We build packing and machine-feeding cells to order, and we need our own arm to hang over the conveyor: three axes, all working in one upright plane. It picks crates up on one side, carries them under its own base and sets them down on the other. It has to reach 1035 mm from the shoulder's axis to the tool face, with 30 kg on it, gripper included, and the centre of mass up to 150 mm past the face. I want it to stretch out level to either side. When it crosses under the base with the tool looking down, the tool face should stay within 1 m of the ceiling. Speeds: at least 150, 200 and 250 degrees a second from shoulder to wrist. If the power drops, the load stays where it is.

Our ceiling frames take six M16 bolts, two rows 200 mm apart, 150 mm between bolts. The bay is 700 mm wide across the plane of motion, and the frame is good for an arm of 170 kg. Our grippers bolt on with eight M8 screws, four columns at 64 mm and two rows 40 mm apart, with two 8 mm pins 192 mm apart. The cabinet exists: three 400 V servo drives with M23 hybrid leads, 24 V, and one M12 line for the gripper. It's dusty and splashy there, so IP64, 0 to 40 °C, and no cable hanging outside where a crate can catch it. A fitter must be able to zero the arm on site without measuring gear.

We'll make about 60 a year. Parts and labour should stay under $20,000 each, without the cabinet. We're a machine shop with a small fitting crew. There's no money for moulds or dies at that number, but a good fitter can spend a day or two on each arm.

# The design

## What the shoulder has to hold

The worst static case is the arm stretched out level. I budget 58 kg for the base, 62 kg for the upper arm with its motor, 27 kg for the forearm with its motor and 5 kg for the tool bracket: 152 kg. With links of 450, 450 and 135 mm, and the load's centre 150 mm past the face:

- Shoulder: 9.81 × (62 × 0.225 + 27 × 0.675 + 5 × 1.0 + 30 × 1.185) = 713 N m
- Elbow: 9.81 × (27 × 0.225 + 5 × 0.55 + 30 × 0.735) = 303 N m
- Wrist: 9.81 × (5 × 0.1 + 30 × 0.285) = 89 N m

Acceleration comes on top, so I want each axis rated for at least 1.5 times this, and more for short peaks.

Two equal long links let the arm fold and pass under its base. With the tool looking down and the wrist 425 mm under the shoulder, the elbow bends by 2 × acos(425 / 900) = 124 degrees. I give it 125 each way, the shoulder 100 and the wrist 115.

## Joints held on both sides

A joint held on one side only is simpler. But the upper arm's middle then hangs 216 mm from the middle of the reducer's bearings, and 124 kg of moving mass and load puts 124 × 9.81 × 0.216 = 263 N m of sideways tilt on them, all day. A reducer with its pinion in the middle also leaves no way through for cables.

So every joint is straddled. The near side drives. The far side is a hollow steel journal in a thin bearing, which carries its share of the weight, no torque, and lets the cables through. The price is that two seats must share one axis.

## Finding room for the motors

A motor in line with the shoulder is the obvious layout. It is 269 mm long, and outside the cheek it would make the base about 800 mm wide; the bay has 700. I put it between the cheeks, 215 mm above the axis, with a 1:1 toothed belt under a cover. The base is then 495 mm over its cheeks and 596 mm over its covers.

The elbow's motor lies across the upper arm, 187 mm from the shoulder. At the elbow, its 15 kg would add 15 × 9.81 × 0.263 = 39 N m to the shoulder.

The wrist's motor doesn't fit across the forearm: 172 mm plus a 30 mm shaft is 202, and there are 174 inside. It lies lengthwise, with a 1:1 bevel gearbox and a short belt. A 12 mm aluminium bridge holds the gearbox and leads heat into the casting. It slides between milled shoulders, and a jack bolt tensions the belt.

## Torque and speed, axis by axis

All three reducers are bought cycloidal units with their own main bearings. I take 80 % efficiency.

- **Shoulder**, ratio 91: 1225 N m rated and 2450 peak, against 713 static. The motor must give 1225 / (91 × 0.8) = 16.8 N m, and has 20. Its 3000 rpm allow 198 degrees a second; I use 180.
- **Elbow**, ratio 80: 600 rated and 1500 peak, against 303. The motor must give 9.4 N m, and has 16. Speed is 225, with no reserve.
- **Wrist**, ratio 81: 210 rated and 330 peak, against 89. The motor must give 3.2 N m, and has 3.5. The bevel gearbox takes some of that margin, but 1.5 times the static load needs only 2.1. Speed is 330, from 4500 rpm.

At the shoulder's peak the belt pulls 2450 / (91 × 0.8) / 0.0458 = 734 N, so it is 30 mm wide. The elbow's pulls 511 N and is 20 mm wide.

Twelve M12 screws on a 110 mm circle pass the shoulder's torque into the arm: 2450 / 0.055 / 12 = 3.7 kN each. Held by friction at 0.1, that takes 37 kN of preload, or 333 MPa under a screw head, too much for cast aluminium. A steel ring 6.35 mm thick under the heads brings it down to about 77 MPa on average.

## Two castings and a box of plates

Milled from the solid, the upper arm would start as a block of 648 × 358 × 180 mm, 113 kg, and most of it would become chips. Permanent moulds are ruled out by the budget. So both links are A356, sand cast round cores, with most walls 8 to 14 mm thick, then milled at the seats and painted. The upper arm is forked. The flanks at the fork's root lie back by 31 degrees, which keeps the raw castings about 6 mm apart with the elbow folded.

The base must open to let the arm in between its cheeks, so it is bolted from milled 6061 plate: a 50 mm drive cheek, a 25 mm idle cheek and two 32 mm walls. The walls take the ceiling bolts. Peak torque over rows 200 mm apart is 12.3 kN, which with the weight makes about 4.4 kN a bolt, in steel wire inserts. The walls' outer faces also have M16 threads and pin holes. The tool bracket is two milled cheeks and a plate.

Lids are laser-cut sheet on foam gaskets. The belt cover, tool duct, cable clamps and cable guard are printed in PA12, which needs no mould. Pinions, journals, spacers and bearing housings are turned. Motors, reducers, gearbox, belts, pulleys, bearings, seals and connectors are bought.

## Letting the reducer choose the axis

Boring both sides of the shoulder in line would mean machining the assembled base. Instead the reducer sets the axis, and the far side is moved to suit. At shoulder and elbow the journals have 0.5 mm of room each way. The fitter swings the joint with the screws snug, tightens them, then reams for dowels. The idle cheek finds its place on the shoulder's journal in the same way. That makes eight dowels an arm: fitting time in place of tighter machining.

## Cables inside, gripped at each joint

Cables of 14, 11 and 6 mm cross the shoulder, two go on across the elbow, and the gripper's line crosses the wrist. Each is clamped on both sides of a joint. With 0.6, 0.75 and 0.65 m free, the twist is at most 115 / 0.65 = 177 degrees a metre, for cables made for 180. That holds only if they are clamped with the joints straight, and the wrist keeps at least 0.64 m free. Acetal sleeves line the journals.

## Assembly and service

The shoulder's drive is built on its cheek and the walls are added. The upper arm is bolted on from inside, then its motor and journal go in, and the idle cheek closes the base. The forearm is built up on the bench, with its drives, and slides into the fork. The tool bracket, cables, oil and lids follow. Each reducer has a filling and a drain plug.

For zeroing, an 8 mm pin locks each joint straight. The pins' holes lie under the cable hood, the cable lid and the tool duct, so those come off first.

## Against the brief

- Reach 1035 mm: met, 450 + 450 + 135.
- 30 kg at 150 mm: met on torque at full stretch on every axis; the castings' stress and fatigue are still to be worked out, and the castings load-tested.
- Level to both sides: met, 100 degrees from hanging, with 12 mm between arm and wall.
- Crossing within 1 m of the ceiling: met, 300 + 425 + 135 = 860 mm.
- Speeds: met, 180, 225 and 330 degrees a second.
- Holding without power: met while the belts are whole. The brakes hold 25 × 91 = 2275 N m at the shoulder, 2000 at the elbow and 729 at the wrist. They sit on the motors, so a broken belt lets its axis fall. So the arm runs only behind a fence whose gate cuts the drives. The manual has each belt changed every year, or sooner if its maker says so, and the arm propped before a belt comes off or anyone goes under it.
- Bay of 700 mm: met, 596.
- 170 kg: met by the budget of 152, which leaves 18 kg for the stops; to be weighed.
- Ceiling bolts and gripper pattern: met, six M16 at 200 × 150 mm, and eight M8 at 64 × 40 mm with two 8 mm pins 192 mm apart.
- Cabinet leads: met on connectors, three M23 and one M12. The buyer must still say whether the drives give 11, 9 and 3.4 A, about twice that at peak, and read these encoders.
- No cable outside: met, from the connector plate on. The leads up to it must be fixed to the frame, out of a crate's way.
- Zeroing without measuring gear: met, with an 8 mm pin and covers to remove.
- IP64: to be tested. The base is open below, so the backs of its sockets are potted.
- 0 to 40 °C: to be tested, above all the wrist's motor in its closed forearm.
- 60 a year without moulds or dies: met, though the two castings need patterns and core boxes.
- A day or two of fitting: not shown; to be timed on the first arm.
- $20,000: not costed; parts, patterns and hours must be priced before release. Sand castings, printed covers, laser-cut lids and stock motors and reducers serve it.

Hard stops are missed: the model has none, only a lug on the arm for the shoulder's, so the drives must keep the limits. If a drive fails, the arm can run on into a person, or hard into the base and its own castings. The fence therefore stands beyond all that arm and load can reach. Before release, the base needs a stop for that lug, and elbow and wrist need stops too, all strong enough, like the lug itself, for a hit at full speed.

Stretched out with its load, the arm has 62 × 0.225² + 27 × 0.675² + 5 × 1.0² + 30 × 1.185² = 63 kg m² about the shoulder, and so 0.5 × 63 × 3.14² = 310 J at 180 degrees a second. The 12 mm to the wall let it turn only 5 degrees further, or 0.086 rad. To stop it there takes 310 / 0.086 = 3.6 kN m on average, about 38 kN on the lug, and the motors' rotors and a drive that still pushes come on top. Lug, stop and buffer have to be worked out for that, and the folded elbow's stop for the 6 mm between the castings. If they can't do it, the joints must swing less.

Two more weak spots stay open. The wrist's belt has to be threaded in past the motor, and its pulley goes in through the far bearing's bore, so the yearly change means taking that bearing out: the forearm needs an opening there. And the cable guard in the forearm must come out before the gripper's line can; it needs a removable roof.

design.py (build123d, millimetres) builds the pieces and their assembly, and ends with product, the parts list, where each made piece names the folder of its shop programs. Its other words: bodies: what moves as one, the first standing still; joins: how the copies of a body hold; joints: a tree, each at 0 in the pose drawn; couples: gears, screws, belts and cables; cables: drawn only; order: each copy with the way it comes from, and how far; show: about six seconds of the product at work; stands: false if it is held, hung or bolted down; mounted: what a wall, door or bench holds; yearly: how many are made in a year; spec: the ratings, loads, sizes and flows of such a product; drives: what moves each axis; tools: tool points with their payload; tolerances: datums, sizes and fits that matter, by piece. Part 1 of 4:

FILE: design.py
"""Three-axis articulated robot arm for 30 kg, reach 1035, hanging from a ceiling."""
import math
from dataclasses import dataclass
from functools import cache, partial
from types import SimpleNamespace as Sizes

from build123d import *


# Every link is drawn flat: x runs along it, z along its joint's axis toward the drive side.

# ---------------------------------------------------------------- skeleton
SHOULDER_HEIGHT = 580.6
ARM_L, FORE_L, TOOL_L = 450, 450, 135
ARM_SHIFT, FORE_SHIFT = -19, -4  # each link's middle plane from that of the link before it
SHOULDER_ANGLE, ELBOW_ANGLE, WRIST_ANGLE = -44.5, 20.3, 29.7  # from the horizontal, then from straight
SHOULDER_SWING, ELBOW_SWING, WRIST_SWING = 100, 125, 115
PAYLOAD = 30

# ---------------------------------------------------------------- threads and fits
PITCH = {4: 0.7, 5: 0.8, 6: 1, 8: 1.25, 10: 1.5, 12: 1.75, 16: 2}
CLEAR = {4: 4.5, 5: 5.5, 6: 6.6, 8: 9, 10: 11, 12: 13.5, 16: 17.5}
CAP_HEAD = {4: (7, 3), 5: (8.5, 4), 6: (10, 5), 8: (13, 6), 10: (16, 8), 12: (18, 10), 16: (24, 14)}  # ISO 4762: head, key
BUTTON_HEAD = {4: (7.6, 2.5), 10: (17.5, 6)}  # ISO 7380
SUNK_HEAD = {4: (9, 2.5), 6: (13.4, 4), 8: (17.9, 5)}  # ISO 10642
HEXAGON_M6 = Sizes(flats=10, head=4, nut=5.2)  # ISO 4017 and ISO 4032
WASHER_M6, WASHER_M10 = (6.4, 12, 1.6), (10.5, 20, 2)  # ISO 7089
OVERRUN = 0.5  # of a tool past a through hole
DRILL_POINT = 0.3  # height of a 118 degree point, in diameters
LEAD, BROKEN = 0.8, 0.3  # lead-in chamfer of seats and spigots; other turned edges
SLIP, WIDE_SLIP = 0.03, 0.05  # play of a spigot in its H7 bore; of the wide pilots of reducers, motors and journals
DOWEL_SLIP = 0.03  # a dowel is pressed into one piece, and slips into the other
# A reducer's own bearings fix its joint's axis. The far seats of shoulder and elbow are trued to that axis at assembly, then drilled, reamed and dowelled where they stand.
TRUING, TRUING_POSITION = 0.5, 0.2  # how far they can be moved each way; the zone of the bores and screws that give this room
DOWEL_TIGHT = 0.02  # their reamer is undersize, so that an m6 dowel is 0.011 to 0.035 tight and can't walk out
FACE_PLACE, WALL_PLACE, LENGTH_PLACE = 0.025, 0.04, 0.1  # plus or minus: faces that guide or square a small piece; the cross walls' length and the bridge's guides; other faces that fit
POSITION, LARGE_POSITION = 0.05, 0.08  # the zone in which a fit's axis lies; the same for the drive cheek's seats and in the castings
FAR_POSITION = Sizes(bored=0.06, milled=0.1)  # for the wrist's seats, a link's length from their datum
SEAT_LIMITS = [0, 0.011]  # of a shaft under a turning inner ring
KEY_TIGHT = 0.02  # a keyway of P9
RUN = 0.06  # play inside bought units
O_CORD, O_GROOVE_W, O_GROOVE_DEPTH = 2, 2.65, 1.5
SHEET_T, LID_GAP = 3.42, 0.5  # lids, and the seam round them
GASKET_T, GASKET_GAP, GASKET_WEB = 3, 2, 2.1  # soft closed-cell foam, free and squeezed
SPACER = {4: 7, 5: 8}  # rings in a gasket's eyes, which set its squeeze
LID_SEAT = 5.4  # depth of a flush lid's recess
LID_SCREW, LID_SCREW_L = 4, 12
LID_LEDGE, LID_EDGE = 10, 5.5  # from a lid's edge to the opening, and to its screws

# ---------------------------------------------------------------- base
BASE_R, BASE_TOP, BASE_SPAN = 116, 300, 420  # half width, axis to ceiling, between the cheeks
DRIVE_CHEEK_T, IDLE_CHEEK_T, WALL_T = 50, 25, 32
WALL_X = BASE_R - WALL_T / 2
WALL_BOTTOM, ARCH_TOP, ARCH_W, ARCH_BLEND = 124, 152, 314, 80
WALL_SCREW, WALL_SCREW_YS = 16, (285, 235, 185, 135)
WALL_SCREW_SEAT, WALL_SCREW_BORE, WALL_SCREW_GRIP = 16.5, 26, 26.5  # the grip is the length of thread in a wall
WALL_DOWEL, WALL_DOWEL_L, WALL_DOWEL_YS = 10, 24, (260, 160)
PULL_THREADS = {6: (4, 6), 10: (6, 10)}  # ISO 8735: the thread in a pull dowel, and its depth
MOUNT_INSERT = Sizes(d=16, outer=18.6, pitch=2, length=24)  # wire inserts, in DIN 8140 threads EG M16
CEILING_PITCH = 150
MOUNT_OUTER_X, MOUNT_INNER_X, MOUNT_PITCH = 180, 39, 100
MOUNT_OUTER_Y, MOUNT_INNER_Y, MOUNT_PIN, MOUNT_PIN_DEPTH = 212, 232, 20, 20
TOP_EAR_X, TOP_EAR_W, TOP_EAR_REACH = 75, 20, 14  # ears of the top plate
BOARD = Sizes(x=-110, y=205, side=104, window=80, screws=92, pitch=38)  # connector board
EARTH = Sizes(y=272, screw=6, screw_l=12, washer=(6.4, 11, 0.7))  # the base's earth point, on a spot that is left bare
CABLE_WINDOW = Sizes(y=200, w=100, h=100, r=16)  # in the idle cheek
CABLE_ENTRY = Sizes(side=124, height=26, wall=6, screws=110, screw=5, screw_l=35, ys={"elbow": 192, "wrist": 192, "tool": 236})  # shuts that window
SHOULDER_MOTOR_Y, MOTOR_POCKET_DEPTH, MOTOR_POCKET_R = 215, 32, 16
SHOULDER_IDLER = (62.5, 88)
OIL_ROOM_D, OIL_ROOM_DEPTH = 176, 24
BIG_PLUG = Sizes(d=22, pitch=1.5, length=14, collar=27, collar_t=4, key=10, ring_t=1.5)  # DIN 908, on a DIN 7603 ring
SMALL_PLUG = Sizes(d=10, pitch=1, length=8, collar=14, collar_t=3, key=5, ring_t=1)
COVER = Sizes(r=72, bulge=(69, SHOULDER_MOTOR_Y / 2), bulge_r=40, height=57, draft=4, edge=10, screw_x=66, notch=10, ways=(180, 180, -18, 18))  # over the shoulder belt
HOOD = Sizes(height=44, edge=4, slope=(7, 32), screw_x=109, screw_ys=(218, 39), wall=5, roof=4, corner=10)  # over the cables
SHELL_WALL, SHELL_FOOT, SHELL_SCREW, SHELL_SCREW_L, SHELL_NOTCH = 3.5, 6, 5, 16, 11
COVER_GASKET_W = 5
BEARING_RING = Sizes(d=128, circle=116, screws=4)  # keeps the shoulder's far bearing in

# ---------------------------------------------------------------- upper arm
ARM_R, ARM_HALF, EDGE_R = 90, 175, 12
SHOULDER_CROWN, FORK_CROWN = 13, 5  # how far the round ends bulge between the sides
ARM_WALL, PRONG_WALL, PRONG_END_WALL, ROOM_R = 10, 14, 13, 6  # round the motor; round the shoulder's room and the prongs
FORK_HALF, FORK_DRAFT, FORK_CORNER_R, FORK_EDGE_R = 103, 1, 15, 10
ROOT_X, ROOT_R = 320, 45  # the ridge at the fork's root: apex, rounding
ROOT_SLOPE = 31  # its flanks lie back, so that two raw castings stay 6 apart with the elbow fully folded
BOSS_R, BOSS_H, BOSS_BLEND, LUG_R, LUG_W, LUG_CORNER = 74, 8, 3, 113, 40, 12
SHOULDER_WALL_Z, SHOULDER_ROOM_X, BELT_ROOM_X = 155, 95, 106
PRONG_FLOOR_Z, SPOT_DEPTH = 121, 2  # floors of the prongs' rooms as cast, and what is milled off at seats
CARRIER_SEAT_Z, CARRIER_SEAT_R = 101, 66
MOTOR_SEAT = Sizes(z=101, half=76.5, r=47, hole=106)
ELBOW_MOTOR_X, ELBOW_IDLER = 187, (362, 33.2)
OVAL_SMALL_R, OVAL_BIG_R = 65, 77
FAR_LID_X, FAR_LID_CORNER, FAR_LID_SCREW_XS, FAR_LID_SCREW_Y = 104, 25, (285, 368, ARM_L), 58
HATCH_X, HATCH_R = 111, 102
ACCESSORY_M, ARM_THREAD_XS, ARM_THREAD_Z = 6, (44, 245, 446), 143
THREAD_BOSS, ARM_THREAD_WALL = 18, 17  # bosses keep the accessory threads blind: across, and the arm's wall there
LOAD_RING = Sizes(d=129, bore=84, t=6.35)  # spreads the force of the shoulder's carrier screws on the casting
BLACK_CAP = Sizes(hole=16, head=18.5, head_t=1.5, length=8)
GREY_CAP = Sizes(hole=8, head=11, head_t=1.5, length=6)
SMALL_COUNTERBORE = 11.2  # takes a grey cap's head, and lets an M10 tap pass
CAP_RIB = 0.4  # over the hole; the stem is half as much under it
KEY_HOLE_R, KEY_HOLE_ANGLE, KEY_HOLE_SEAT = 84.5, -8, 3.5  # a capped hole, through which a key reaches each screw of the elbow reducer's case in turn
ELBOW_ZERO_R, ELBOW_ZERO_ANGLE, ZERO_SPOT_D = 72, 150, 16  # with the elbow straight, its zero pin passes the far prong into the forearm
SHOULDER_ZERO_R, ZERO_DEPTH = 90, 8  # hanging straight, the arm takes its pin through the idle cheek; depth of the pins' blind holes
ARM_CLAMP_AT, BASE_CLAMP_Y = (60, 10), 120  # x and z on the arm's bottom wall; y on the idle cheek

# ---------------------------------------------------------------- forearm
FORE_R0, FORE_R1, FORE_HALF, FORE_CROWN = 102.5, 77.5, 95, 9
FORE_TAPER = math.degrees(math.asin((FORE_R0 - FORE_R1) / FORE_L))
FORE_WALL, DECK_WALL = 8, 12
DECK_LID = Sizes(start=30, end=389, half=77, shift=4.5, r=35, screw_xs=(68, 209, 350))
FORE_THREAD_XS, FORE_THREAD_Y = (121, 330), 42.5
FORE_CLAMP_AT, FORE_CLAMP_WALL = (75, -28), 11  # along the belly, and z; the wall under the clamp
POT_Z, ELBOW_POT_R, WRIST_POT_R, ELBOW_POT_FLOOR, WRIST_POT_FLOOR = 25, 97, 72, 33, 39  # oil rooms behind the reducers
POT_FLARE = 45  # the angle at which their pots meet deck and belly
ELBOW_OIL, WRIST_OIL = (-5, 41), (440, 53)  # oil plugs: along the deck, and z
FLANGE_SUNK = 1  # the reducers' flanges, under the forearm's side
BEARING_BOSS = 11  # wall round the far bearings
WRIST_BELT_C, WRIST_MOTOR_Z = 112.5, 15
# The bridge carries the wrist's drive and leads its heat into the casting. x runs from the gearbox's axis along the deck; near and far are z. Its ends slide between two milled shoulders,
# the gearbox lies against its fence, and a jack bolt in the belt's plane pushes it back from a stop.
BRIDGE = Sizes(t=12, seat=30, rear=-40, front=21, nose=25, near=62.5, far=-69.5, r=3, pad_near=48, fence=(6, 5), play=0.1, lead=0.5,
               screw_xs=(-30, 12), screw_zs=(56.5, -62.5), slide=5, screw=6, screw_l=30)  # the seat is its depth under the deck
BRIDGE_LUG = Sizes(rear=-44, front=26, h=18, shoulder=4, near=51.5, far=-55, corner=10)  # it ends above the belt
JACK = Sizes(screw=6, screw_l=25, gap=14, thread=20, stop=(16, 20))  # the gap between the bridge and the stop; the stop's length and width
GUARD = Sizes(rear=-108, step=-50, front=30, half=16, wall=3, roof=-58, gap=2, foot=(-78, 22), foot_d=11, screw=4, screw_l=16)  # parts the tool line from the wrist's belt; x from the wrist's axis
HEAT_INSERT = Sizes(d=4, outer=5, length=8)

# ---------------------------------------------------------------- tool bracket
TOOL_R, TOOL_HALF, TOOL_PLATE_T, TOOL_END_R = 48, 33, 15, 9
TOOL_CHEEK_L = TOOL_L - TOOL_PLATE_T
TOOL_DRIVE_Z, TOOL_DRIVE_T, TOOL_IDLE_Z, TOOL_IDLE_T, DUCT_H = 118, 24, -98, 14, 48
TOOL_NEAR, TOOL_FAR = TOOL_DRIVE_Z + TOOL_DRIVE_T, TOOL_IDLE_Z - TOOL_IDLE_T - DUCT_H
KIDNEY_W, KIDNEY_DEPTH, HUB_SPREAD = 17.6, 11, 22.5
HUB_PIN, HUB_PIN_L, HUB_PIN_WALL, HUB_PIN_CIRCLE, HUB_PIN_ROOM = 8, 24, 1.5, 72, 12
TOOL_THREAD, TOOL_THREAD_AT, ACCESSORY_PIN, ACCESSORY_PIN_X = 5, (89, 25), 10, 66.5
WRIST_ZERO_R = 48  # with the wrist straight, its zero pin passes the idle cheek, under the duct, into the forearm
TOOL_SCREW, TOOL_SCREW_L, TOOL_SCREW_Y, TOOL_SCREW_ROWS, TOOL_SCREW_BORE, TOOL_SCREW_SEAT = 6, 20, 27, 12, 10.4, 6.3
TOOL_DOWEL, TOOL_DOWEL_L, TOOL_DOWEL_Y = 5, 20, 9.5
TOOL_INSERT = Sizes(d=8, outer=12, pitch=1.5, length=14)
TOOL_GRID = Sizes(z=11.5, pitch=64, y=20, pin=8)
BLANK = Sizes(z=-134, w=41, h=57, r=4, t=1.9, depth=8, screw_z=15, screw_y=23.5, window=(26, 38), screw=4, screw_l=8)
DUCT = Sizes(wall=3, gap=0.5, screws=((30, 40), (77, 33.5)), screw=4, screw_l=14, notch=9, grip_x=84, grip_w=6, grip_slot=4.5)

# ---------------------------------------------------------------- drives
# Cycloidal reducers. z = 0 is the flange's seat; the carrier looks toward +z, and the crank gears lie behind.
PINS = 40
# A case's dowel is its diameter, its length, and the gap between two screws that it stands in. A carrier's stands on the bolt circle, at dowel_angle from a crank.
SHOULDER_GEAR = Sizes(flange=221, flange_t=26, circle=204, screws=16, screw=10, screw_l=45, first=11.25, dowel=(8, 24, 11), body=186, rear=11, front=42, face=46, hub=150,
                      bolt=12, bolt_l=50, bolt_circle=110, bolt_angles=range(15, 360, 30), dowel_angle=60, spigot=80, pilot=0, module=1.25, pinion=24, wheel=54, width=10, crank=18, ball=10, balls=36)
ELBOW_GEAR = Sizes(flange=183, flange_t=18, circle=170, screws=21, screw=6, screw_l=30, first=8.5, dowel=(4, 12, 0), body=158, rear=28, front=22, face=29, hub=132,
                   bolt=10, bolt_l=35, bolt_circle=112, bolt_angles=range(15, 360, 30), dowel_angle=0, spigot=0, pilot=58, module=1.25, pinion=24, wheel=48, width=8, crank=18, ball=7, balls=42)
WRIST_GEAR = Sizes(flange=133, flange_t=14, circle=123, screws=16, screw=5, screw_l=25, first=11.25, dowel=(4, 12, 3), body=113, rear=19, front=23, face=38, hub=94,
                   bolt=10, bolt_l=30, bolt_circle=64, bolt_angles=[a + s * HUB_SPREAD for a in (0, 120, 240) for s in (-1, 1)], spigot=40, pilot=0,
                   module=1, pinion=21, wheel=42, width=7, crank=12, ball=6, balls=36)
PULL_DOWEL = Sizes(d=8, length=24, thread=4, depth=7)  # one clocks each large carrier, and one the shoulder's case
DIAMOND = Sizes(waist=0.8, reach=1.25, tight=0.02)  # a reducer's dowels: the diagonals of the head's rhombus, in diameters; the shank's p6 oversize
BACKLASH, GEAR_GAP, SPIGOT_H, PILOT_DEPTH, CASE_O_RING, PINION_WAY = 0.05, 1, 6, 9, -6, 36
LIP_TIGHT, SEAL_CONE = 1.5, 20  # a free seal's lip, under its shaft; the angle of the cone that opens it
PIN_RING_DEPTH, MAIN_ROW, OUTPUT_SEAL = 4, 1.4, (6, 5)  # the case's toothed ring; a main bearing's width, in balls; the seal's depth and width
CRANK = Sizes(length=26, cams=(12, 20), swell=6)
ELBOW_SEAT_Z, WRIST_SEAT_Z = (FORE_HALF - FLANGE_SUNK - g.flange_t for g in (ELBOW_GEAR, WRIST_GEAR))
# Servo motors. z = 0 is the flange's face, and the shaft points to +z. Keys are width, height, length, depth in the shaft.
LARGE_FRAME = dict(side=142, corner=188, circle=165, screw=10, screw_l=30, flange_t=14, pilot=130, pilot_h=3.5, shaft=32, shaft_l=58, key=(10, 8, 45, 5), end_screw=10,
                   rotor=80, brake=45, cap=90, cap_l=45)
SHOULDER_MOTOR = Sizes(**LARGE_FRAME, stator=165, socket="rear")
ELBOW_MOTOR = Sizes(**LARGE_FRAME, stator=140, socket="side")
WRIST_MOTOR = Sizes(side=91, corner=118, circle=100, screw=6, screw_l=20, flange_t=9, pilot=80, pilot_h=3, shaft=16, shaft_l=30, key=(5, 5, 20, 3), end_screw=0,
                    rotor=48, brake=35, cap=80, cap_l=28, stator=100, socket="angled")
MOTOR_INSIDE = Sizes(shoulder=8, end_shield=12, disc=(10, 16), stub=10, stub_l=15)
SOCKET_L, PLUG_D, PLUG_L, PLUG_GRIP, M23 = 20, 27, 58, 8, 23
ANGLED_SOCKET = Sizes(x=64, side=25)  # from the motor's axis; its elbow
BEVEL = Sizes(cube=70, neck=28, neck_d=62, flange_t=12, boss=40, boss_h=5, hub=30, journal=20, mitre=(12, 20), screws=(34, 50), screw=6, screw_l=35)  # right-angle gearbox
# Toothed belts and their pulleys. A tooth is half its width, and its depth under the land.
BELT_8M = Sizes(pitch=8, width=20, back=1.55, land=0.69, tooth=(2.9, 3.2), teeth=36, flange=100, face=26)
WIDE_8M = Sizes(**{**vars(BELT_8M), "width": 30, "face": 36})  # the shoulder's, which pulls 734 N at peak torque; both 8M belts are set to 400 N a span
BELT_5M = Sizes(pitch=5, width=15, back=1.17, land=0.57, tooth=(1.8, 2), teeth=30, flange=54, face=20)
PULLEY_FLANGE_T, TOOTH_PLAY, END_GAP = 1.5, 0.1, 0.5
# A pulley's hub begins at z = 0, and its rim at rim_z; a dish is its diameter and its floor. Flange 0 lies toward the hub, flange 1 away from it.
# Each belt slides onto one of its pulleys from a side without a flange, and has a flange at each edge.
MOTOR_HUB = dict(bore=32, key=LARGE_FRAME["key"], play=0.02, hub=45, hub_l=54.5, rim_z=26, dish=None, flanges=(0, 1), screw=10, screw_l=25, washer=(40, 5), steel=False)
# An input pulley is steel, and snug on its shaft and key. Its end screw, at 25 N m, holds the rated torque by friction; at the shoulder's peak the key alone bears 85 MPa.
SQUARE_KEY = (6, 6, 18, 3.5)  # square-ended, so that all its length bears
INPUT_HUB = dict(bore=20, key=SQUARE_KEY, play=0, hub=32, hub_l=18.5, rim_z=-16, dish=(62, 3.5), flanges=(), screw=8, screw_l=20, washer=(32, 4), steel=True)
MOTOR_PULLEY, WIDE_MOTOR_PULLEY, INPUT_PULLEY, WIDE_INPUT_PULLEY = (Sizes(**hub, belt=belt) for hub in (MOTOR_HUB, INPUT_HUB) for belt in (BELT_8M, WIDE_8M))
SMALL_PULLEY = dict(belt=BELT_5M, bore=15, key=(5, 5, 14, 3), play=0.02, hub=26, hub_l=18.5, dish=None, screw=5, screw_l=14, washer=(20, 3), steel=False)
WRIST_PULLEY, GEARBOX_PULLEY = Sizes(**SMALL_PULLEY, rim_z=7, flanges=(1,)), Sizes(**SMALL_PULLEY, rim_z=4, flanges=(0,))
IDLER = Sizes(teeth=22, base=34, pin=30, collar=2, throw=5, key=4, screw=10, screw_l=45, seat=31)  # runs inside its belt, and is turned by a key about its screw
# Input cartridges. z = 0 is the flange's seat, and the pulley lies toward +z. Seals, bearings, shims and spacers are bore, outside, width; circlips bore, thickness, groove, breadth.
# The inner spacer sets the two bearings apart, so that the nearer one takes 1.2 to 1.6 times the belt's pull. The outer spacer is shorter by a wave washer, which alone preloads the balls.
# lead_in: where the seal's cone begins, by DIN 3760.
CARTRIDGE = Sizes(body=58, start=-26, end=30.5, flange=88, flange_z=(0, 6), circle=74, screw=5, screw_l=16, o_ring=-22.5, seal=(25, 40, 7), lead_in=22.5, web=38,
                  bearing=(20, 47, 14), inner=28.6, bearing_z=-16, shim=(20, 28, 2), spacer=(20.1, 27, 14), outer_spacer=(41, 46.9), clip=(47, 1.75, 49.5, 4.4), pulley=INPUT_PULLEY,
                  wave=Sizes(bore=39.2, outside=46.6, t=0.6, fitted=2.2, free=3.94, newtons=90))
WRIST_CARTRIDGE = Sizes(body=45, start=-6, end=65, flange=66, flange_z=(-6, 0), circle=54, screw=4, screw_l=14, o_ring=7, seal=(18, 30, 7), lead_in=16, web=28,
                        bearing=(15, 35, 11), inner=21.4, bearing_z=4, shim=(15, 21, 2), spacer=(15.1, 21, 33), outer_spacer=(30.5, 34.9), clip=(35, 1.5, 37, 3.4), pulley=WRIST_PULLEY,
                        wave=Sizes(bore=29, outside=34.6, t=0.4, fitted=1.7, free=3.8, newtons=60))
END_PLAY, WAVES = 0.25, 3  # between a cartridge's second bearing and its circlip; the waves of a washer
CLIP_PLAY, SEAL_PLAY, RELIEF_W, WIDE_RELIEF_W, RELIEF_DEPTH = 0.1, 0.3, 2, 4.15, 0.3
# Far sides of the joints, which carry no torque. Their clips are flat snap rings without lugs, which cover the outer ring only.
LARGE_SUPPORT = Sizes(bearing=(80, 100, 10), ball=5, balls=33, seal=(80, 100, 10), clip=(100, 2.5, 102, 3.4), sunk=14, shoulder=94, bore=66, sleeve_l=53)
SMALL_SUPPORT = Sizes(bearing=(50, 65, 7), ball=3.7, balls=28, seal=(50, 72, 8), clip=(65, 1.5, 66.2, 2.3), sunk=13, shoulder=60, bore=38, sleeve_l=44)
# Hollow journals. z = 0 is the flange's seat; the flange lies under it. play: of the spigot; hole: for a screw; dowels: their angles on the screws' circle.
TRUED = dict(play=2 * TRUING, screw=6, hole=6 + 2 * TRUING, dowels=(90, 210), support=LARGE_SUPPORT)
SHOULDER_JOURNAL = Sizes(**TRUED, flange=158, flange_t=12, circle=144, screw_l=16, spigot=130, spigot_l=11, nose=(-42, -12), sunk=6.5)
ELBOW_JOURNAL = Sizes(**TRUED, flange=120, flange_t=8, circle=104, screw_l=20, spigot=84, spigot_l=14, nose=(14, 45), sunk=0)
WRIST_JOURNAL = Sizes(play=WIDE_SLIP, screw=5, hole=CLEAR[5], dowels=(), support=SMALL_SUPPORT, flange=78, flange_t=6, circle=68, screw_l=14, spigot=54, spigot_l=13, nose=(13, 38), sunk=0)
JOURNAL_DOWEL, JOURNAL_DOWEL_L = 6, 16
JOURNAL_SLIP, SNAP_GAP = 0.02, 5  # a journal slides into its bearing and floats there, as the reducer locates the joint; the gap of a snap ring
SLEEVE_WALL, SLEEVE_COLLAR, SLEEVE_PLAY, SLEEVE_MOUTH, SLEEVE_RING_Z = 3.5, 3, 0.2, 1.5, 10
CABLE_LANES = {"elbow": (-15, 14), "wrist": (2, 11), "tool": (15, 6)}  # place across a clamp, diameter
CABLE_CLIP = Sizes(base=19, base_t=2, width=9, wall=2, height=7.5, loop=9, xs=(200, 325))  # loose loops, which lead the tool line into its guard and let it twist
CABLE_BENDS = {"elbow": 47, "wrist": 40, "tool": 19}  # radii
CLAMP = Sizes(length=72, width=16, half=11, squeeze=0.8, corner=4, screw=5, screw_x=29, screw_l=30)
# Sockets are fitted from behind, so that each cable is finished and tested before it goes in. z = 0 is the panel's back.
POWER_SOCKET = Sizes(thread=25, thread_l=10, flange=31, flange_t=3, mate=M23, front=24, tail=19, nut=30, nut_t=4, contacts=9)
SIGNAL_SOCKET = Sizes(thread=16, thread_l=10, flange=20, flange_t=3, mate=14, front=10, tail=13, nut=19, nut_t=3, contacts=8)


# ================================================================ features that many pieces share
def level(z, down=False):
    """The plane at height z; seen from below, its x is kept and its y is turned round."""
    return Plane((0, 0, z), x_dir=(1, 0, 0), z_dir=(0, 0, -1 if down else 1))


def polar(r, angle, centre=(0, 0)):
    return centre[0] + r * math.cos(math.radians(angle)), centre[1] + r * math.sin(math.radians(angle))


def ring(circle, count, first=0, centre=(0, 0)):
    return [polar(circle / 2, first + k * 360 / count, centre) for k in range(count)]


def corners(x, y, centre=(0, 0)):
    return [(centre[0] + i * x, centre[1] + j * y) for i in (-1, 1) for j in (-1, 1)]


def mirrored(points):
    return [(x, -y) for x, y in points]


@dataclass
class Holes:
    """Like holes, sunk into a plane. kind: drill, tap, ream, bore (with a flat floor), or lead (the mouth of a hole from the other side). lead: the chamfer at the mouth. thread: its name, if it isn't plain metric."""
    name: str
    plane: Plane
    points: list
    kind: str
    d: float
    depth: float
    through: bool = False
    lead: float = 0
    pitch: float = 0
    pilot_depth: float = 0
    thread: str = ""

    def __post_init__(self):
        if self.kind == "tap":
            self.pitch = self.pitch or PITCH[self.d]
        self.pilot = round({"tap": self.d - self.pitch + 0.01, "ream": self.d - 0.2}.get(self.kind, self.d), 1)
        if self.pilot > 13:
            self.pilot = math.floor(2 * self.pilot) / 2
        self.reach = self.depth + self.through * (2 * self.pitch or OVERRUN)
        self.pilot_depth = self.pilot_depth or self.reach + {"tap": 2 * self.pitch, "ream": 1}.get(self.kind, 0)

    def section(self):
        r, core = self.d / 2, self.pilot / 2
        mouth = [(0, 0), (r + self.lead, 0), (r, -self.lead)] if self.lead else [(0, 0), (r, 0)]
        if self.kind in ("bore", "lead"):
            return [*mouth, (r, -self.reach), (0, -self.reach)]
        foot = [] if self.kind == "drill" else [(core, -self.reach), (core, -self.pilot_depth)]
        return [*mouth, (r, -self.reach), *foot, (0, -self.pilot_depth - DRILL_POINT * self.pilot)]

    def seats(self, frame=Location(), sunk=0):
        return [frame * self.plane.location * Pos(x, y, -sunk) for x, y in self.points]


def at_assembly(name, plane, points, dowel, length):
    """Blind holes for half of each dowel, drilled and reamed through the piece that has been trued."""
    return Holes(name, plane, points, "ream", dowel - DOWEL_TIGHT, length / 2, pilot_depth=length / 2 + OVERRUN)


def table(*patterns):
    return {holes.name: holes for holes in patterns}


def turned(section):
    """The solid of a section given as radius and z."""
    with BuildPart(mode=Mode.PRIVATE) as part:
        with BuildSketch(Plane.XZ):
            Polygon(*section, align=None)
        revolve(axis=Axis.Z)
    return part.part


def sink(*patterns):
    """Cuts holes into the piece that is being built."""
    for holes in patterns:
        tool = turned(holes.section())
        with Locations(*holes.seats()):
            add(tool, mode=Mode.SUBTRACT)


def slab(outline, z0, z1, edge=0, plane=Plane.XY):
    """An outline drawn out from z0 to z1, with both rims rounded by edge."""
    with BuildPart(mode=Mode.PRIVATE) as part:
        extrude(plane.offset(z0) * outline, amount=z1 - z0, dir=plane.z_dir)
        if edge:
            rims = part.edges().group_by(Axis(plane.origin, plane.z_dir))
            fillet(rims[0] + rims[-1], edge)
    return part.part


def crowned(at_sides, at_middle, half, edge):
    """A link's body: it swells from one outline at its two sides to another in its middle plane."""
    with BuildPart(mode=Mode.PRIVATE) as part:
        loft([Pos(0, 0, -half) * at_sides, at_middle, Pos(0, 0, half) * at_sides])
        fillet([e for side in part.faces().filter_by(Plane.XY) for e in side.edges()], edge)
    return part.part


def tangent(a, b):
    """The direction in which the common tangent on the right of two circles (x, y, r) touches them."""
    dx, dy = b[0] - a[0], b[1] - a[1]
    return math.degrees(math.atan2(dy, dx) - math.acos((a[2] - b[2]) / math.hypot(dx, dy)))


def wraps(circles):
    """For circles in counterclockwise order: where a band round them all meets each, and how far it lies on it."""
    ways = [tangent(a, b) for a, b in zip(circles, circles[1:] + circles[:1])]
    return [(ways[k - 1], (ways[k] - ways[k - 1]) % 360) for k in range(len(circles))]


def hull(*circles):
    """The outline round circles (x, y, r) in counterclockwise order; r = 0 is a corner."""
    arcs = [[polar(c[2], start + share * turn, c) for share in (0, 0.5, 1)] for c, (start, turn) in zip(circles, wraps(circles))]
    with BuildSketch(mode=Mode.PRIVATE) as outline:
        with BuildLine():
            for circle, arc, following in zip(circles, arcs, arcs[1:] + arcs[:1]):
                if circle[2]:
                    ThreePointArc(*arc)
                Line(arc[2], following[0])
        make_face()
    return outline.sketch


def disc(r, centre=(0, 0)):
    with BuildSketch(mode=Mode.PRIVATE) as outline:
        with Locations(centre):
            Circle(r)
    return outline.sketch


def oblong(x0, x1, y0, y1, r):
    return hull((x0 + r, y0 + r, r), (x1 - r, y0 + r, r), (x1 - r, y1 - r, r), (x0 + r, y1 - r, r))


def square(side, r, centre=(0, 0)):
    return oblong(centre[0] - side / 2, centre[0] + side / 2, centre[1] - side / 2, centre[1] + side / 2, r)


def gear_outline(module, teeth):
    """Involute teeth of 20 degrees; the first points along x."""
    pitch_r = module * teeth / 2
    base_r, tip_r, root_r = pitch_r * math.cos(math.radians(20)), pitch_r + module, pitch_r - 1.25 * module
    unwound = lambda r: math.degrees(math.tan(math.acos(base_r / r)) - math.acos(base_r / r))
    half = lambda r: 90 / teeth - math.degrees(BACKLASH / 2 / pitch_r) + unwound(pitch_r) - unwound(max(r, base_r))
    foot_r = max(base_r, root_r)
    with BuildSketch(mode=Mode.PRIVATE) as outline:
        with BuildLine():
            for k in range(teeth):
                a, step = k * 360 / teeth, 360 / teeth
                for side in (-1, 1):
                    ThreePointArc(*[polar(r, a + side * half(r)) for r in (foot_r, pitch_r, tip_r)])
                    if foot_r > root_r:
                        Line(polar(root_r, a + side * half(foot_r)), polar(foot_r, a + side * half(foot_r)))
                ThreePointArc(*[polar(tip_r, a + side * half(tip_r)) for side in (-1, 0, 1)])
                ThreePointArc(polar(root_r, a + half(foot_r)), polar(root_r, a + step / 2), polar(root_r, a + step - half(foot_r)))
        make_face()
    return outline.sketch


def flat_piece(outline, thickness, *patterns):
    with BuildPart() as piece:
        extrude(outline, amount=thickness, dir=(0, 0, 1))
        sink(*patterns)
    return piece.part


def countersunk(points):
    return Holes("screws", level(SHEET_T), points, "drill", CLEAR[LID_SCREW], SHEET_T, through=True, lead=(SUNK_HEAD[LID_SCREW][0] - CLEAR[LID_SCREW]) / 2)


def gasket_outline(outer, inner, points, screw):
    """A band between two outlines, with an eye at each screw."""
    with BuildSketch(mode=Mode.PRIVATE) as band:
        add(outer)
        add(inner, mode=Mode.SUBTRACT)
        with Locations(*points):
            Circle(SPACER[screw] / 2 + GASKET_WEB)
            Circle(SPACER[screw] / 2, mode=Mode.SUBTRACT)
    return band.sketch


def notch_outline(point, way, width=SHELL_NOTCH):
    """Room for a screw's head and its key, open in one way."""
    return hull((*point, width / 2), (*polar(width, way, point), width / 2))


def notched_shell(outer, inner, points, ways, height, notch=SHELL_NOTCH, screw=SHELL_SCREW, wall=SHELL_WALL):
    """A cover whose screws sit on its foot, at the bottom of notches that open in the given ways."""
    with BuildPart(mode=Mode.PRIVATE) as room:
        add(inner)
        for point, way in zip(points, ways):
            add(slab(notch_outline(point, way, notch + 2 * (wall - 1)), -1, height), mode=Mode.SUBTRACT)
    with BuildPart() as shell:
        add(outer)
        add(room.part, mode=Mode.SUBTRACT)
        for point, way in zip(points, ways):
            add(slab(notch_outline(point, way, notch), SHELL_FOOT, height), mode=Mode.SUBTRACT)
        with Locations(*points):
            Hole(CLEAR[screw] / 2, depth=2 * SHELL_FOOT)
    return shell.part


def motor_screws(motor, centre=(0, 0)):
    return ring(motor.circle, 4, 45, centre)


def case_screws(gear, centre=(0, 0)):
    return ring(gear.circle, gear.screws, gear.first, centre)


def carrier_bolts(gear, centre=(0, 0)):
    return [polar(gear.bolt_circle / 2, angle, centre) for angle in gear.bolt_angles]


def case_dowel(gear, centre=(0, 0)):
    return [polar(gear.circle / 2, gear.first + (gear.dowel[2] + 0.5) * 360 / gear.screws, centre)]


def carrier_dowel(gear, centre=(0, 0)):
    return [polar(gear.bolt_circle / 2, gear.dowel_angle, centre)]


def case_dowel_hole(name, seat, gear, centre=(0, 0)):
    d, length, _ = gear.dowel
    return Holes(name, seat, case_dowel(gear, centre), "ream", d, length / 2, lead=BROKEN)


def cartridge_screws(cartridge, centre=(0, 0)):
    return ring(cartridge.circle, 4, 45, centre)


def journal_screws(journal, centre=(0, 0)):
    return ring(journal.circle, 6, 0, centre)


def journal_dowels(journal, centre=(0, 0)):
    return [polar(journal.circle / 2, angle, centre) for angle in journal.dowels]


def plug_holes(name, plane, point, plug, reach):
    seat = plug.collar_t + plug.ring_t
    return (Holes(f"{name} seat", plane, [point], "bore", plug.collar + 1, seat),
            Holes(name, plane.offset(-seat), [point], "tap", plug.d, plug.length + 2, pitch=plug.pitch, pilot_depth=reach - seat))


# ================================================================ base
CENTRE = [(0, 0)]
WALL_SCREWS = [(side * WALL_X, y) for side in (-1, 1) for y in WALL_SCREW_YS]
WALL_DOWELS = [(side * WALL_X, y) for side in (-1, 1) for y in WALL_DOWEL_YS]
MOTOR_1 = (0, SHOULDER_MOTOR_Y)
COVER_SCREWS = [(side * COVER.screw_x, y) for side in (-1, 1) for y in (0, SHOULDER_MOTOR_Y)]
HOOD_SCREWS = [(side * HOOD.screw_x, y) for side in (-1, 1) for y in HOOD.screw_ys] + [(0, -HOOD.screw_x)]
IDLER_SCREW_1 = (SHOULDER_IDLER[0], SHOULDER_IDLER[1] + IDLER.throw)
RING_SCREWS = ring(BEARING_RING.circle, BEARING_RING.screws, 45)


def cheek_outline(inset=0):
    r, top = BASE_R - inset, BASE_TOP - inset
    return hull((0, 0, r), (r, top, 0), (-r, top, 0))


def wall_fixing(outside, thickness):
    """The screws that hold a cheek to the cross walls."""
    points = mirrored(WALL_SCREWS) if outside.z_dir.Z < 0 else WALL_SCREWS
    return (Holes("wall screw heads", outside, points, "bore", WALL_SCREW_BORE, WALL_SCREW_SEAT),
            Holes("wall screws", outside, points, "drill", CLEAR[WALL_SCREW], thickness, through=True))


CHEEK_FRONT, CHEEK_BACK = level(DRIVE_CHEEK_T), level(0, down=True)
CHEEK_EDGE = Plane((BASE_R, 0, DRIVE_CHEEK_T / 2), x_dir=(0, 1, 0), z_dir=(1, 0, 0))
CHEEK_FOOT = Plane((0, -BASE_R, DRIVE_CHEEK_T / 2), x_dir=(1, 0, 0), z_dir=(0, -1, 0))
PLUG_REACH = BASE_R - OIL_ROOM_D / 2 + 4
MOTOR_WALL = DRIVE_CHEEK_T - MOTOR_POCKET_DEPTH
DRIVE_CHEEK_HOLES = table(
    *wall_fixing(CHEEK_FRONT, DRIVE_CHEEK_T),
    Holes("dowels", CHEEK_BACK, mirrored(WALL_DOWELS), "ream", WALL_DOWEL + DOWEL_SLIP, WALL_DOWEL_L / 2 + 0.5, lead=0.5),
    Holes("reducer seat", CHEEK_BACK, CENTRE, "bore", SHOULDER_GEAR.body, SHOULDER_GEAR.rear + 1, lead=LEAD),
    Holes("oil room", level(SHOULDER_GEAR.rear + 1, down=True), CENTRE, "bore", OIL_ROOM_D, OIL_ROOM_DEPTH - SHOULDER_GEAR.rear - 1),
    Holes("cartridge seat", level(OIL_ROOM_DEPTH, down=True), CENTRE, "bore", CARTRIDGE.body, DRIVE_CHEEK_T - OIL_ROOM_DEPTH, through=True),
    Holes("cartridge lead-in", CHEEK_FRONT, CENTRE, "lead", CARTRIDGE.body, 2 * LEAD, through=True, lead=LEAD),
    Holes("case screws", CHEEK_BACK, mirrored(case_screws(SHOULDER_GEAR)), "tap", SHOULDER_GEAR.screw, 22),
    case_dowel_hole("case dowel", CHEEK_BACK, SHOULDER_GEAR),
    Holes("motor pilot", level(MOTOR_POCKET_DEPTH, down=True), mirrored([MOTOR_1]), "bore", SHOULDER_MOTOR.pilot, SHOULDER_MOTOR.pilot_h + 0.5, lead=0.5),
    Holes("pulley way", CHEEK_FRONT, [MOTOR_1], "bore", MOTOR_SEAT.hole, MOTOR_WALL, through=True),
    Holes("motor screws", CHEEK_FRONT, motor_screws(SHOULDER_MOTOR, MOTOR_1), "tap", SHOULDER_MOTOR.screw, MOTOR_WALL, through=True),
    Holes("cartridge screws", CHEEK_FRONT, cartridge_screws(CARTRIDGE), "tap", CARTRIDGE.screw, 12),
    Holes("cover screws", CHEEK_FRONT, COVER_SCREWS, "tap", SHELL_SCREW, 11),
    Holes("idler screw", CHEEK_FRONT, [IDLER_SCREW_1], "tap", IDLER.screw, 17),
    *plug_holes("oil plug", CHEEK_EDGE, (0, 0), BIG_PLUG, PLUG_REACH),
    *plug_holes("drain plug", CHEEK_FOOT, (0, 0), BIG_PLUG, PLUG_REACH))  # at the oil room's lowest point


def motor_pocket_outline():
    return square(SHOULDER_MOTOR.side + 4, MOTOR_POCKET_R, MOTOR_1)


def make_drive_cheek():
    with BuildPart() as cheek:
        extrude(cheek_outline(), amount=DRIVE_CHEEK_T, dir=(0, 0, 1))
        extrude(motor_pocket_outline(), amount=MOTOR_POCKET_DEPTH, dir=(0, 0, 1), mode=Mode.SUBTRACT)
        sink(*DRIVE_CHEEK_HOLES.values())
    return cheek.part


IDLE_FRONT = level(IDLE_CHEEK_T)
BASE_CLAMP_SCREWS = [(side * CLAMP.screw_x, BASE_CLAMP_Y) for side in (-1, 1)]
ENTRY_SCREWS = corners(CABLE_ENTRY.screws / 2, CABLE_ENTRY.screws / 2, (0, CABLE_WINDOW.y))
IDLE_CHEEK_HOLES = table(
    *wall_fixing(CHEEK_BACK, IDLE_CHEEK_T),
    Holes("dowels", CHEEK_BACK, mirrored(WALL_DOWELS), "ream", WALL_DOWEL, IDLE_CHEEK_T, through=True, lead=0.5),  # they guide the drill and the reamer into the walls
    Holes("bearing seat", CHEEK_BACK, CENTRE, "bore", LARGE_SUPPORT.bearing[1], LARGE_SUPPORT.bearing[2] + CLIP_PLAY, lead=LEAD),
    Holes("journal way", level(LARGE_SUPPORT.bearing[2], down=True), CENTRE, "bore", LARGE_SUPPORT.shoulder, IDLE_CHEEK_T - 2 * LARGE_SUPPORT.seal[2], through=True),
    Holes("seal seat", IDLE_FRONT, CENTRE, "bore", LARGE_SUPPORT.seal[1], LARGE_SUPPORT.seal[2] + SEAL_PLAY, lead=LEAD),
    Holes("cable entry screws", IDLE_FRONT, ENTRY_SCREWS, "tap", CABLE_ENTRY.screw, 11),
    Holes("ring screws", CHEEK_BACK, RING_SCREWS, "tap", LID_SCREW, 10.5),
    Holes("hood screws", CHEEK_BACK, mirrored(HOOD_SCREWS), "tap", SHELL_SCREW, 11),
    Holes("zero pin", CHEEK_BACK, mirrored([(0, -SHOULDER_ZERO_R)]), "ream", GREY_CAP.hole, IDLE_CHEEK_T, through=True, lead=BROKEN),
    Holes("clamp screws", CHEEK_BACK, mirrored(BASE_CLAMP_SCREWS), "tap", CLAMP.screw, 10))


def cable_window_outline():
    w = CABLE_WINDOW
    return oblong(-w.w / 2, w.w / 2, w.y - w.h / 2, w.y + w.h / 2, w.r)


def make_idle_cheek():
    """It stands back from the walls' mounting faces by as much as truing can move it."""
    with BuildPart() as cheek:
        extrude(cheek_outline(TRUING), amount=IDLE_CHEEK_T, dir=(0, 0, 1))
        extrude(cable_window_outline(), amount=IDLE_CHEEK_T, dir=(0, 0, 1), mode=Mode.SUBTRACT)
        sink(*IDLE_CHEEK_HOLES.values())
    return cheek.part


# A cross wall: x along the base, y from the shoulder's axis, z outward from its inner face.
WALL_FACE = level(WALL_T)
WALL_TOP = Plane((0, BASE_TOP, WALL_T / 2), x_dir=(1, 0, 0), z_dir=(0, 1, 0))
WALL_ENDS = [Plane((side * BASE_SPAN / 2, 0, WALL_T / 2), x_dir=(0, 1, 0), z_dir=(side, 0, 0)) for side in (-1, 1)]
TOP_SEAT = SHEET_T + 0.2
TOP_EAR_SCREW = TOP_EAR_REACH - TOP_EAR_W / 2 + 3
BOARD_AT = (BOARD.x, BOARD.y)
INSERT_THREAD = dict(pitch=MOUNT_INSERT.pitch, thread=f"EG M{MOUNT_INSERT.d}")
WALL_HOLES = table(
    Holes("wall inserts", WALL_FACE, [*corners(MOUNT_OUTER_X, MOUNT_PITCH / 2, (0, MOUNT_OUTER_Y)), *corners(MOUNT_INNER_X, MOUNT_PITCH / 2, (0, MOUNT_INNER_Y))],
          "tap", MOUNT_INSERT.outer, WALL_T, through=True, **INSERT_THREAD),
    Holes("mounting pins", WALL_FACE, [(side * MOUNT_OUTER_X, MOUNT_OUTER_Y) for side in (-1, 1)], "ream", MOUNT_PIN, MOUNT_PIN_DEPTH, lead=LEAD),
    Holes("ceiling inserts", WALL_TOP, [(k * CEILING_PITCH, 0) for k in (-1, 0, 1)], "tap", MOUNT_INSERT.outer, MOUNT_INSERT.length + 4, **INSERT_THREAD),
    Holes("top screws", WALL_TOP.offset(-TOP_SEAT), [(side * TOP_EAR_X, WALL_T / 2 - TOP_EAR_SCREW) for side in (-1, 1)], "tap", LID_SCREW, 10.5),
    *[Holes(f"cheek screws {k}", end, [(y, 0) for y in WALL_SCREW_YS], "tap", WALL_SCREW, WALL_SCREW_GRIP + 3.5) for k, end in enumerate(WALL_ENDS, 1)])
# The dowel holes at the idle cheek's end are made through that cheek, once it is trued.
WALL_DOWEL_POINTS = [(y, 0) for y in WALL_DOWEL_YS]
WALL_DOWEL_HOLES = {wall: table(Holes("drive dowels", drive, WALL_DOWEL_POINTS, "ream", WALL_DOWEL, WALL_DOWEL_L / 2, lead=0.5),
                                at_assembly("idle dowels", idle, WALL_DOWEL_POINTS, WALL_DOWEL, WALL_DOWEL_L))
                    for wall, (drive, idle) in (("Front wall", WALL_ENDS), ("Back wall", WALL_ENDS[::-1]))}
BOARD_SCREWS = Holes("board screws", WALL_FACE, corners(BOARD.screws / 2, BOARD.screws / 2, BOARD_AT), "tap", LID_SCREW, 10.5)
EARTH_THREAD = Holes("earth screw", WALL_FACE, [(BOARD.x, EARTH.y)], "tap", EARTH.screw, 13.5)


def wall_outline():
    half = BASE_SPAN / 2
    with BuildSketch(mode=Mode.PRIVATE) as outline:
        with BuildLine():
            Polyline((ARCH_W / 2, WALL_BOTTOM), (half, WALL_BOTTOM), (half, BASE_TOP), (-half, BASE_TOP), (-half, WALL_BOTTOM), (-ARCH_W / 2, WALL_BOTTOM))
            ThreePointArc((-ARCH_W / 2, WALL_BOTTOM), (0, ARCH_TOP), (ARCH_W / 2, WALL_BOTTOM))
        make_face()
        fillet([v for v in outline.vertices() if abs(v.X) < half - 1], ARCH_BLEND)
    return outline.sketch


def ear_pockets():
    """Where the top plate's ears lie in a wall's top face; they open toward the inside."""
    r = TOP_EAR_W / 2 + LID_GAP
    return [hull((x, WALL_T / 2 - TOP_EAR_REACH + TOP_EAR_W / 2, r), (x, WALL_T, r)) for x in (-TOP_EAR_X, TOP_EAR_X)]


def board_window_outline():
    return square(BOARD.window, 10, BOARD_AT)


def cross_wall(name):
    with BuildPart() as wall:
        extrude(wall_outline(), amount=WALL_T, dir=(0, 0, 1))
        for pocket in ear_pockets():
            add(slab(pocket, -TOP_SEAT, 0, plane=WALL_TOP), mode=Mode.SUBTRACT)
        sink(*WALL_HOLES.values(), *WALL_DOWEL_HOLES[name].values())
    return wall.part


def make_front_wall():
    return cross_wall("Front wall")


def make_back_wall():
    with BuildPart() as wall:
        add(cross_wall("Back wall"))
        extrude(board_window_outline(), amount=WALL_T, dir=(0, 0, 1), mode=Mode.SUBTRACT)
        sink(BOARD_SCREWS, EARTH_THREAD)
    return wall.part


TOP_PLATE_SCREWS = countersunk(corners(TOP_EAR_X, BASE_R - WALL_T + TOP_EAR_SCREW))


def top_plate_outline():
    inside = BASE_R - WALL_T
    with BuildSketch(mode=Mode.PRIVATE) as outline:
        RectangleRounded(BASE_SPAN - 2 * LID_GAP, 2 * (inside - LID_GAP), 2)
        with Locations((-TOP_EAR_X, 0), (TOP_EAR_X, 0)):
            SlotOverall(2 * (inside + TOP_EAR_REACH), TOP_EAR_W, rotation=90)
    return outline.sketch


def make_top_plate():
    return flat_piece(top_plate_outline(), SHEET_T, TOP_PLATE_SCREWS)

BOARD_SOCKETS = dict(zip(("elbow", "shoulder", "wrist", "tool"), corners(BOARD.pitch / 2, BOARD.pitch / 2)))
CONNECTOR_SINKS = countersunk(corners(BOARD.screws / 2, BOARD.screws / 2))


def board_outline():
    with BuildSketch(mode=Mode.PRIVATE) as outline:
        RectangleRounded(BOARD.side, BOARD.side, 6)
        for line, point in BOARD_SOCKETS.items():
            with Locations(point):
                Circle((SIGNAL_SOCKET if line == "tool" else POWER_SOCKET).thread / 2 + 0.15, mode=Mode.SUBTRACT)
    return outline.sketch


def make_connector_plate():
    return flat_piece(board_outline(), SHEET_T, CONNECTOR_SINKS)


def bearing_ring_outline():
    return disc(BEARING_RING.d / 2) - disc(LARGE_SUPPORT.shoulder / 2)


RETAINER_SINKS = countersunk(RING_SCREWS)


def make_bearing_retainer():
    return flat_piece(bearing_ring_outline(), SHEET_T, RETAINER_SINKS)


def cover_outline(inset=0):
    return hull((0, 0, COVER.r - inset), (*COVER.bulge, COVER.bulge_r - inset), (*MOTOR_1, COVER.r - inset))


def cover_body(inset):
    height = COVER.height - GASKET_GAP - inset
    with BuildPart(mode=Mode.PRIVATE) as body:
        extrude(cover_outline(inset), amount=height, taper=COVER.draft)
        fillet(body.edges().group_by(Axis.Z)[-1], COVER.edge - inset)
    return body.part


def round_wall_screw(inset=0):
    """The cover's bulge lies half over one wall screw; the gasket goes round the inside of its counterbore"""
    return disc(WALL_SCREW_BORE / 2 + LID_GAP + inset, (WALL_X, min(WALL_SCREW_YS)))


def make_belt_cover():
    with BuildPart() as cover:
        add(notched_shell(cover_body(0), cover_body(SHELL_WALL), COVER_SCREWS, COVER.ways, COVER.height, COVER.notch))
        add(slab(round_wall_screw(COVER_GASKET_W) & cover_outline(SHELL_WALL / 2), 0, SHELL_WALL))  # a shelf presses the gasket there
    return cover.part


def cover_gasket_outline():
    return gasket_outline(cover_outline() - round_wall_screw(), cover_outline(COVER_GASKET_W) - round_wall_screw(COVER_GASKET_W), COVER_SCREWS, SHELL_SCREW)


def make_belt_cover_gasket():
    return flat_piece(cover_gasket_outline(), GASKET_T)


HOOD_H, HOOD_RIDGE = HOOD.height - GASKET_GAP, BASE_TOP - LID_GAP - HOOD.slope[1]
HOOD_TILT = math.degrees(math.atan2(*HOOD.slope))
HOOD_SLOPE = Plane((0, HOOD_RIDGE, HOOD_H), x_dir=(0, *polar(1, -HOOD_TILT)), z_dir=(0, *polar(1, 90 - HOOD_TILT)))
HOOD_ROOMS = ((BASE_TOP - LID_GAP - HOOD.wall, HOOD_H - HOOD.slope[0] - HOOD.roof), (HOOD_RIDGE, HOOD_H - HOOD.roof))  # upper end and depth
HOOD_NOTCHES = [notch_outline(point, way) for point, way in zip(HOOD_SCREWS, (180, 180, 0, 0, -90))]
HOOD_HOLES = Holes("screws", CHEEK_BACK, mirrored(HOOD_SCREWS), "drill", CLEAR[SHELL_SCREW], SHELL_FOOT, through=True)


def hood_room_outline(top):
    r = BASE_R - LID_GAP - HOOD.wall
    with BuildSketch(mode=Mode.PRIVATE) as outline:
        add(hull((0, 0, r), (r, top, 0), (-r, top, 0)))
        with Locations(*HOOD_SCREWS):
            Circle(SHELL_NOTCH / 2 + SHELL_WALL, mode=Mode.SUBTRACT)
        fillet([v for v in outline.vertices() if v.Y > top - 1 or (abs(v.Y) > 1 and min(math.dist((v.X, v.Y), p) for p in HOOD_SCREWS) < SHELL_NOTCH)], HOOD.corner)
    return outline.sketch


def make_cable_hood():
    with BuildPart() as hood:
        extrude(cheek_outline(LID_GAP), amount=HOOD_H, dir=(0, 0, 1))
        split(bisect_by=HOOD_SLOPE, keep=Keep.BOTTOM)
        fillet([e for e in hood.edges() if e.bounding_box().min.Z > 1 and (abs(e.center().X) > 1 or e.center().Y < 0)], HOOD.edge)
        for top, depth in HOOD_ROOMS:
            extrude(hood_room_outline(top), amount=depth, dir=(0, 0, 1), mode=Mode.SUBTRACT)
        for notch in HOOD_NOTCHES:
            add(slab(notch, SHELL_FOOT, HOOD_H), mode=Mode.SUBTRACT)
        sink(HOOD_HOLES)
    return hood.part


def hood_gasket_outline():
    return gasket_outline(cheek_outline(LID_GAP), cheek_outline(LID_GAP + HOOD.wall), HOOD_SCREWS, SHELL_SCREW)


def make_cable_hood_gasket():
    return flat_piece(hood_gasket_outline(), GASKET_T)


# ================================================================ upper arm
ELBOW, MOTOR_2 = (ARM_L, 0), (ELBOW_MOTOR_X, 0)
ARM_SIDE, ARM_FAR_SIDE = level(ARM_HALF), level(-ARM_HALF, down=True)
ARM_TOP = Plane((0, ARM_R, 0), x_dir=(1, 0, 0), z_dir=(0, 1, 0))
ARM_BOTTOM = Plane((0, -ARM_R, 0), x_dir=(1, 0, 0), z_dir=(0, -1, 0))
ARM_BOSS_Z, PRONG_SEAT_Z, SHOULDER_SEAT_Z = ARM_HALF + BOSS_H, PRONG_FLOOR_Z - SPOT_DEPTH, SHOULDER_WALL_Z + SPOT_DEPTH
PRONG_R = ARM_R - PRONG_WALL
IDLER_SCREW_2 = (ELBOW_IDLER[0] - IDLER.throw, ELBOW_IDLER[1])
KEY_HOLE, ELBOW_ZERO = polar(KEY_HOLE_R, KEY_HOLE_ANGLE, ELBOW), polar(ELBOW_ZERO_R, ELBOW_ZERO_ANGLE, ELBOW)
OVAL_SCREWS = [(x, side * (r - LID_EDGE)) for x, r in ((ELBOW_MOTOR_X, OVAL_SMALL_R), (ARM_L, OVAL_BIG_R)) for side in (-1, 1)]
FAR_LID_SCREWS = [*[(FAR_LID_X + LID_EDGE, side * FAR_LID_SCREW_Y) for side in (-1, 1)],
                  *[(x, side * (OVAL_BIG_R - LID_EDGE)) for x in FAR_LID_SCREW_XS for side in (-1, 1)], (ARM_L + OVAL_BIG_R - LID_EDGE, 0)]
HATCH_SCREWS = ring(2 * (HATCH_R - LID_EDGE), 4, 45, (HATCH_X, 0))
CAPPED_SCREWS = [p for p in motor_screws(ELBOW_MOTOR, MOTOR_2) if p[0] < ELBOW_MOTOR_X]
LID_SCREWS_OF_MOTOR = [p for p in motor_screws(ELBOW_MOTOR, MOTOR_2) if p[0] > ELBOW_MOTOR_X]
SHOULDER_SPOT_D, ELBOW_SPOT_D = LOAD_RING.d + 5, ELBOW_GEAR.bolt_circle + WASHER_M10[1] + 1.5
ARM_THREADS = [(x, side * ARM_THREAD_Z) for x in ARM_THREAD_XS for side in (-1, 1)]
ARM_HOLES = table(
    Holes("carrier pilot", level(ARM_BOSS_Z), CENTRE, "bore", SHOULDER_GEAR.spigot, ARM_BOSS_Z - SHOULDER_WALL_Z, through=True, lead=LEAD),
    Holes("shoulder bolts", level(ARM_BOSS_Z), carrier_bolts(SHOULDER_GEAR), "drill", CLEAR[SHOULDER_GEAR.bolt], ARM_BOSS_Z - SHOULDER_WALL_Z, through=True),
    Holes("shoulder dowel", level(ARM_BOSS_Z), mirrored(carrier_dowel(SHOULDER_GEAR)), "ream", PULL_DOWEL.d + DOWEL_SLIP, PULL_DOWEL.length / 2 + 0.5, lead=BROKEN),
    Holes("cap seats", ARM_SIDE, CAPPED_SCREWS, "bore", BLACK_CAP.head + 0.5, BLACK_CAP.head_t),
    Holes("capped ways", ARM_SIDE, CAPPED_SCREWS, "drill", BLACK_CAP.hole, PRONG_WALL + 2, through=True),
    Holes("tap ways", ARM_SIDE.offset(-LID_SEAT), LID_SCREWS_OF_MOTOR, "bore", SMALL_COUNTERBORE, PRONG_WALL - LID_SEAT, through=True),
    Holes("oval screws", ARM_SIDE.offset(-LID_SEAT), OVAL_SCREWS, "tap", LID_SCREW, PRONG_WALL - LID_SEAT, through=True),
    Holes("pulley way", level(PRONG_FLOOR_Z), [MOTOR_2], "bore", MOTOR_SEAT.hole, PRONG_FLOOR_Z - MOTOR_SEAT.z, through=True),
    Holes("motor screws", level(PRONG_FLOOR_Z), motor_screws(ELBOW_MOTOR, MOTOR_2), "tap", ELBOW_MOTOR.screw, PRONG_FLOOR_Z - MOTOR_SEAT.z, through=True),
    Holes("cartridge face", level(PRONG_FLOOR_Z), [ELBOW], "bore", ELBOW_SPOT_D, SPOT_DEPTH),
    Holes("idler face", level(PRONG_FLOOR_Z), [IDLER_SCREW_2], "bore", IDLER.base + 2 * IDLER.throw + 2, SPOT_DEPTH),
    Holes("cartridge seat", level(PRONG_SEAT_Z), [ELBOW], "bore", CARTRIDGE.body, PRONG_SEAT_Z - CARRIER_SEAT_Z, through=True, lead=LEAD),
    Holes("elbow bolts", level(PRONG_SEAT_Z), carrier_bolts(ELBOW_GEAR, ELBOW), "drill", CLEAR[ELBOW_GEAR.bolt], PRONG_SEAT_Z - CARRIER_SEAT_Z, through=True),
    Holes("elbow dowel", level(PRONG_SEAT_Z), carrier_dowel(ELBOW_GEAR, ELBOW), "ream", PULL_DOWEL.d + DOWEL_SLIP, PRONG_SEAT_Z - CARRIER_SEAT_Z, through=True, lead=BROKEN),
    Holes("cartridge screws", level(PRONG_SEAT_Z), cartridge_screws(CARTRIDGE, ELBOW), "tap", CARTRIDGE.screw, 12),
    Holes("idler screw", level(PRONG_SEAT_Z), [IDLER_SCREW_2], "tap", IDLER.screw, PRONG_SEAT_Z - FORK_HALF, through=True),
    Holes("key hole cap seat", ARM_SIDE, [KEY_HOLE], "bore", SMALL_COUNTERBORE, KEY_HOLE_SEAT),
    Holes("key hole", ARM_SIDE.offset(-KEY_HOLE_SEAT), [KEY_HOLE], "ream", GREY_CAP.hole, ARM_HALF - KEY_HOLE_SEAT - FORK_HALF, through=True),
    Holes("shoulder journal seat", ARM_FAR_SIDE, CENTRE, "bore", SHOULDER_JOURNAL.spigot, ARM_HALF - SHOULDER_WALL_Z, through=True, lead=LEAD),
    Holes("shoulder journal screws", ARM_FAR_SIDE, journal_screws(SHOULDER_JOURNAL), "tap", SHOULDER_JOURNAL.screw, 12.5),
    Holes("shoulder zero pin", ARM_FAR_SIDE, [(SHOULDER_ZERO_R, 0)], "ream", GREY_CAP.hole, ZERO_DEPTH, lead=BROKEN),
    Holes("far lid screws", ARM_FAR_SIDE.offset(-LID_SEAT), FAR_LID_SCREWS, "tap", LID_SCREW, PRONG_WALL - LID_SEAT, through=True),
    Holes("journal face", level(-PRONG_FLOOR_Z, down=True), [ELBOW], "bore", ELBOW_JOURNAL.flange + 4, SPOT_DEPTH),
    Holes("elbow journal seat", level(-PRONG_SEAT_Z, down=True), [ELBOW], "bore", ELBOW_JOURNAL.spigot, PRONG_SEAT_Z - FORK_HALF, through=True, lead=LEAD),
    Holes("elbow journal screws", level(-PRONG_SEAT_Z, down=True), journal_screws(ELBOW_JOURNAL, ELBOW), "tap", ELBOW_JOURNAL.screw, PRONG_SEAT_Z - FORK_HALF, through=True),
    Holes("zero pin face", level(-PRONG_FLOOR_Z, down=True), mirrored([ELBOW_ZERO]), "bore", ZERO_SPOT_D, SPOT_DEPTH),
    Holes("elbow zero pin", level(-PRONG_SEAT_Z, down=True), mirrored([ELBOW_ZERO]), "ream", GREY_CAP.hole, PRONG_SEAT_Z - FORK_HALF, through=True),
    Holes("clamp screws", ARM_BOTTOM, [(ARM_CLAMP_AT[0] + side * CLAMP.screw_x, ARM_CLAMP_AT[1]) for side in (-1, 1)], "tap", CLAMP.screw, ARM_WALL, through=True),
    Holes("hatch screws", ARM_TOP.offset(-LID_SEAT), HATCH_SCREWS, "tap", LID_SCREW, ARM_WALL - LID_SEAT, through=True),
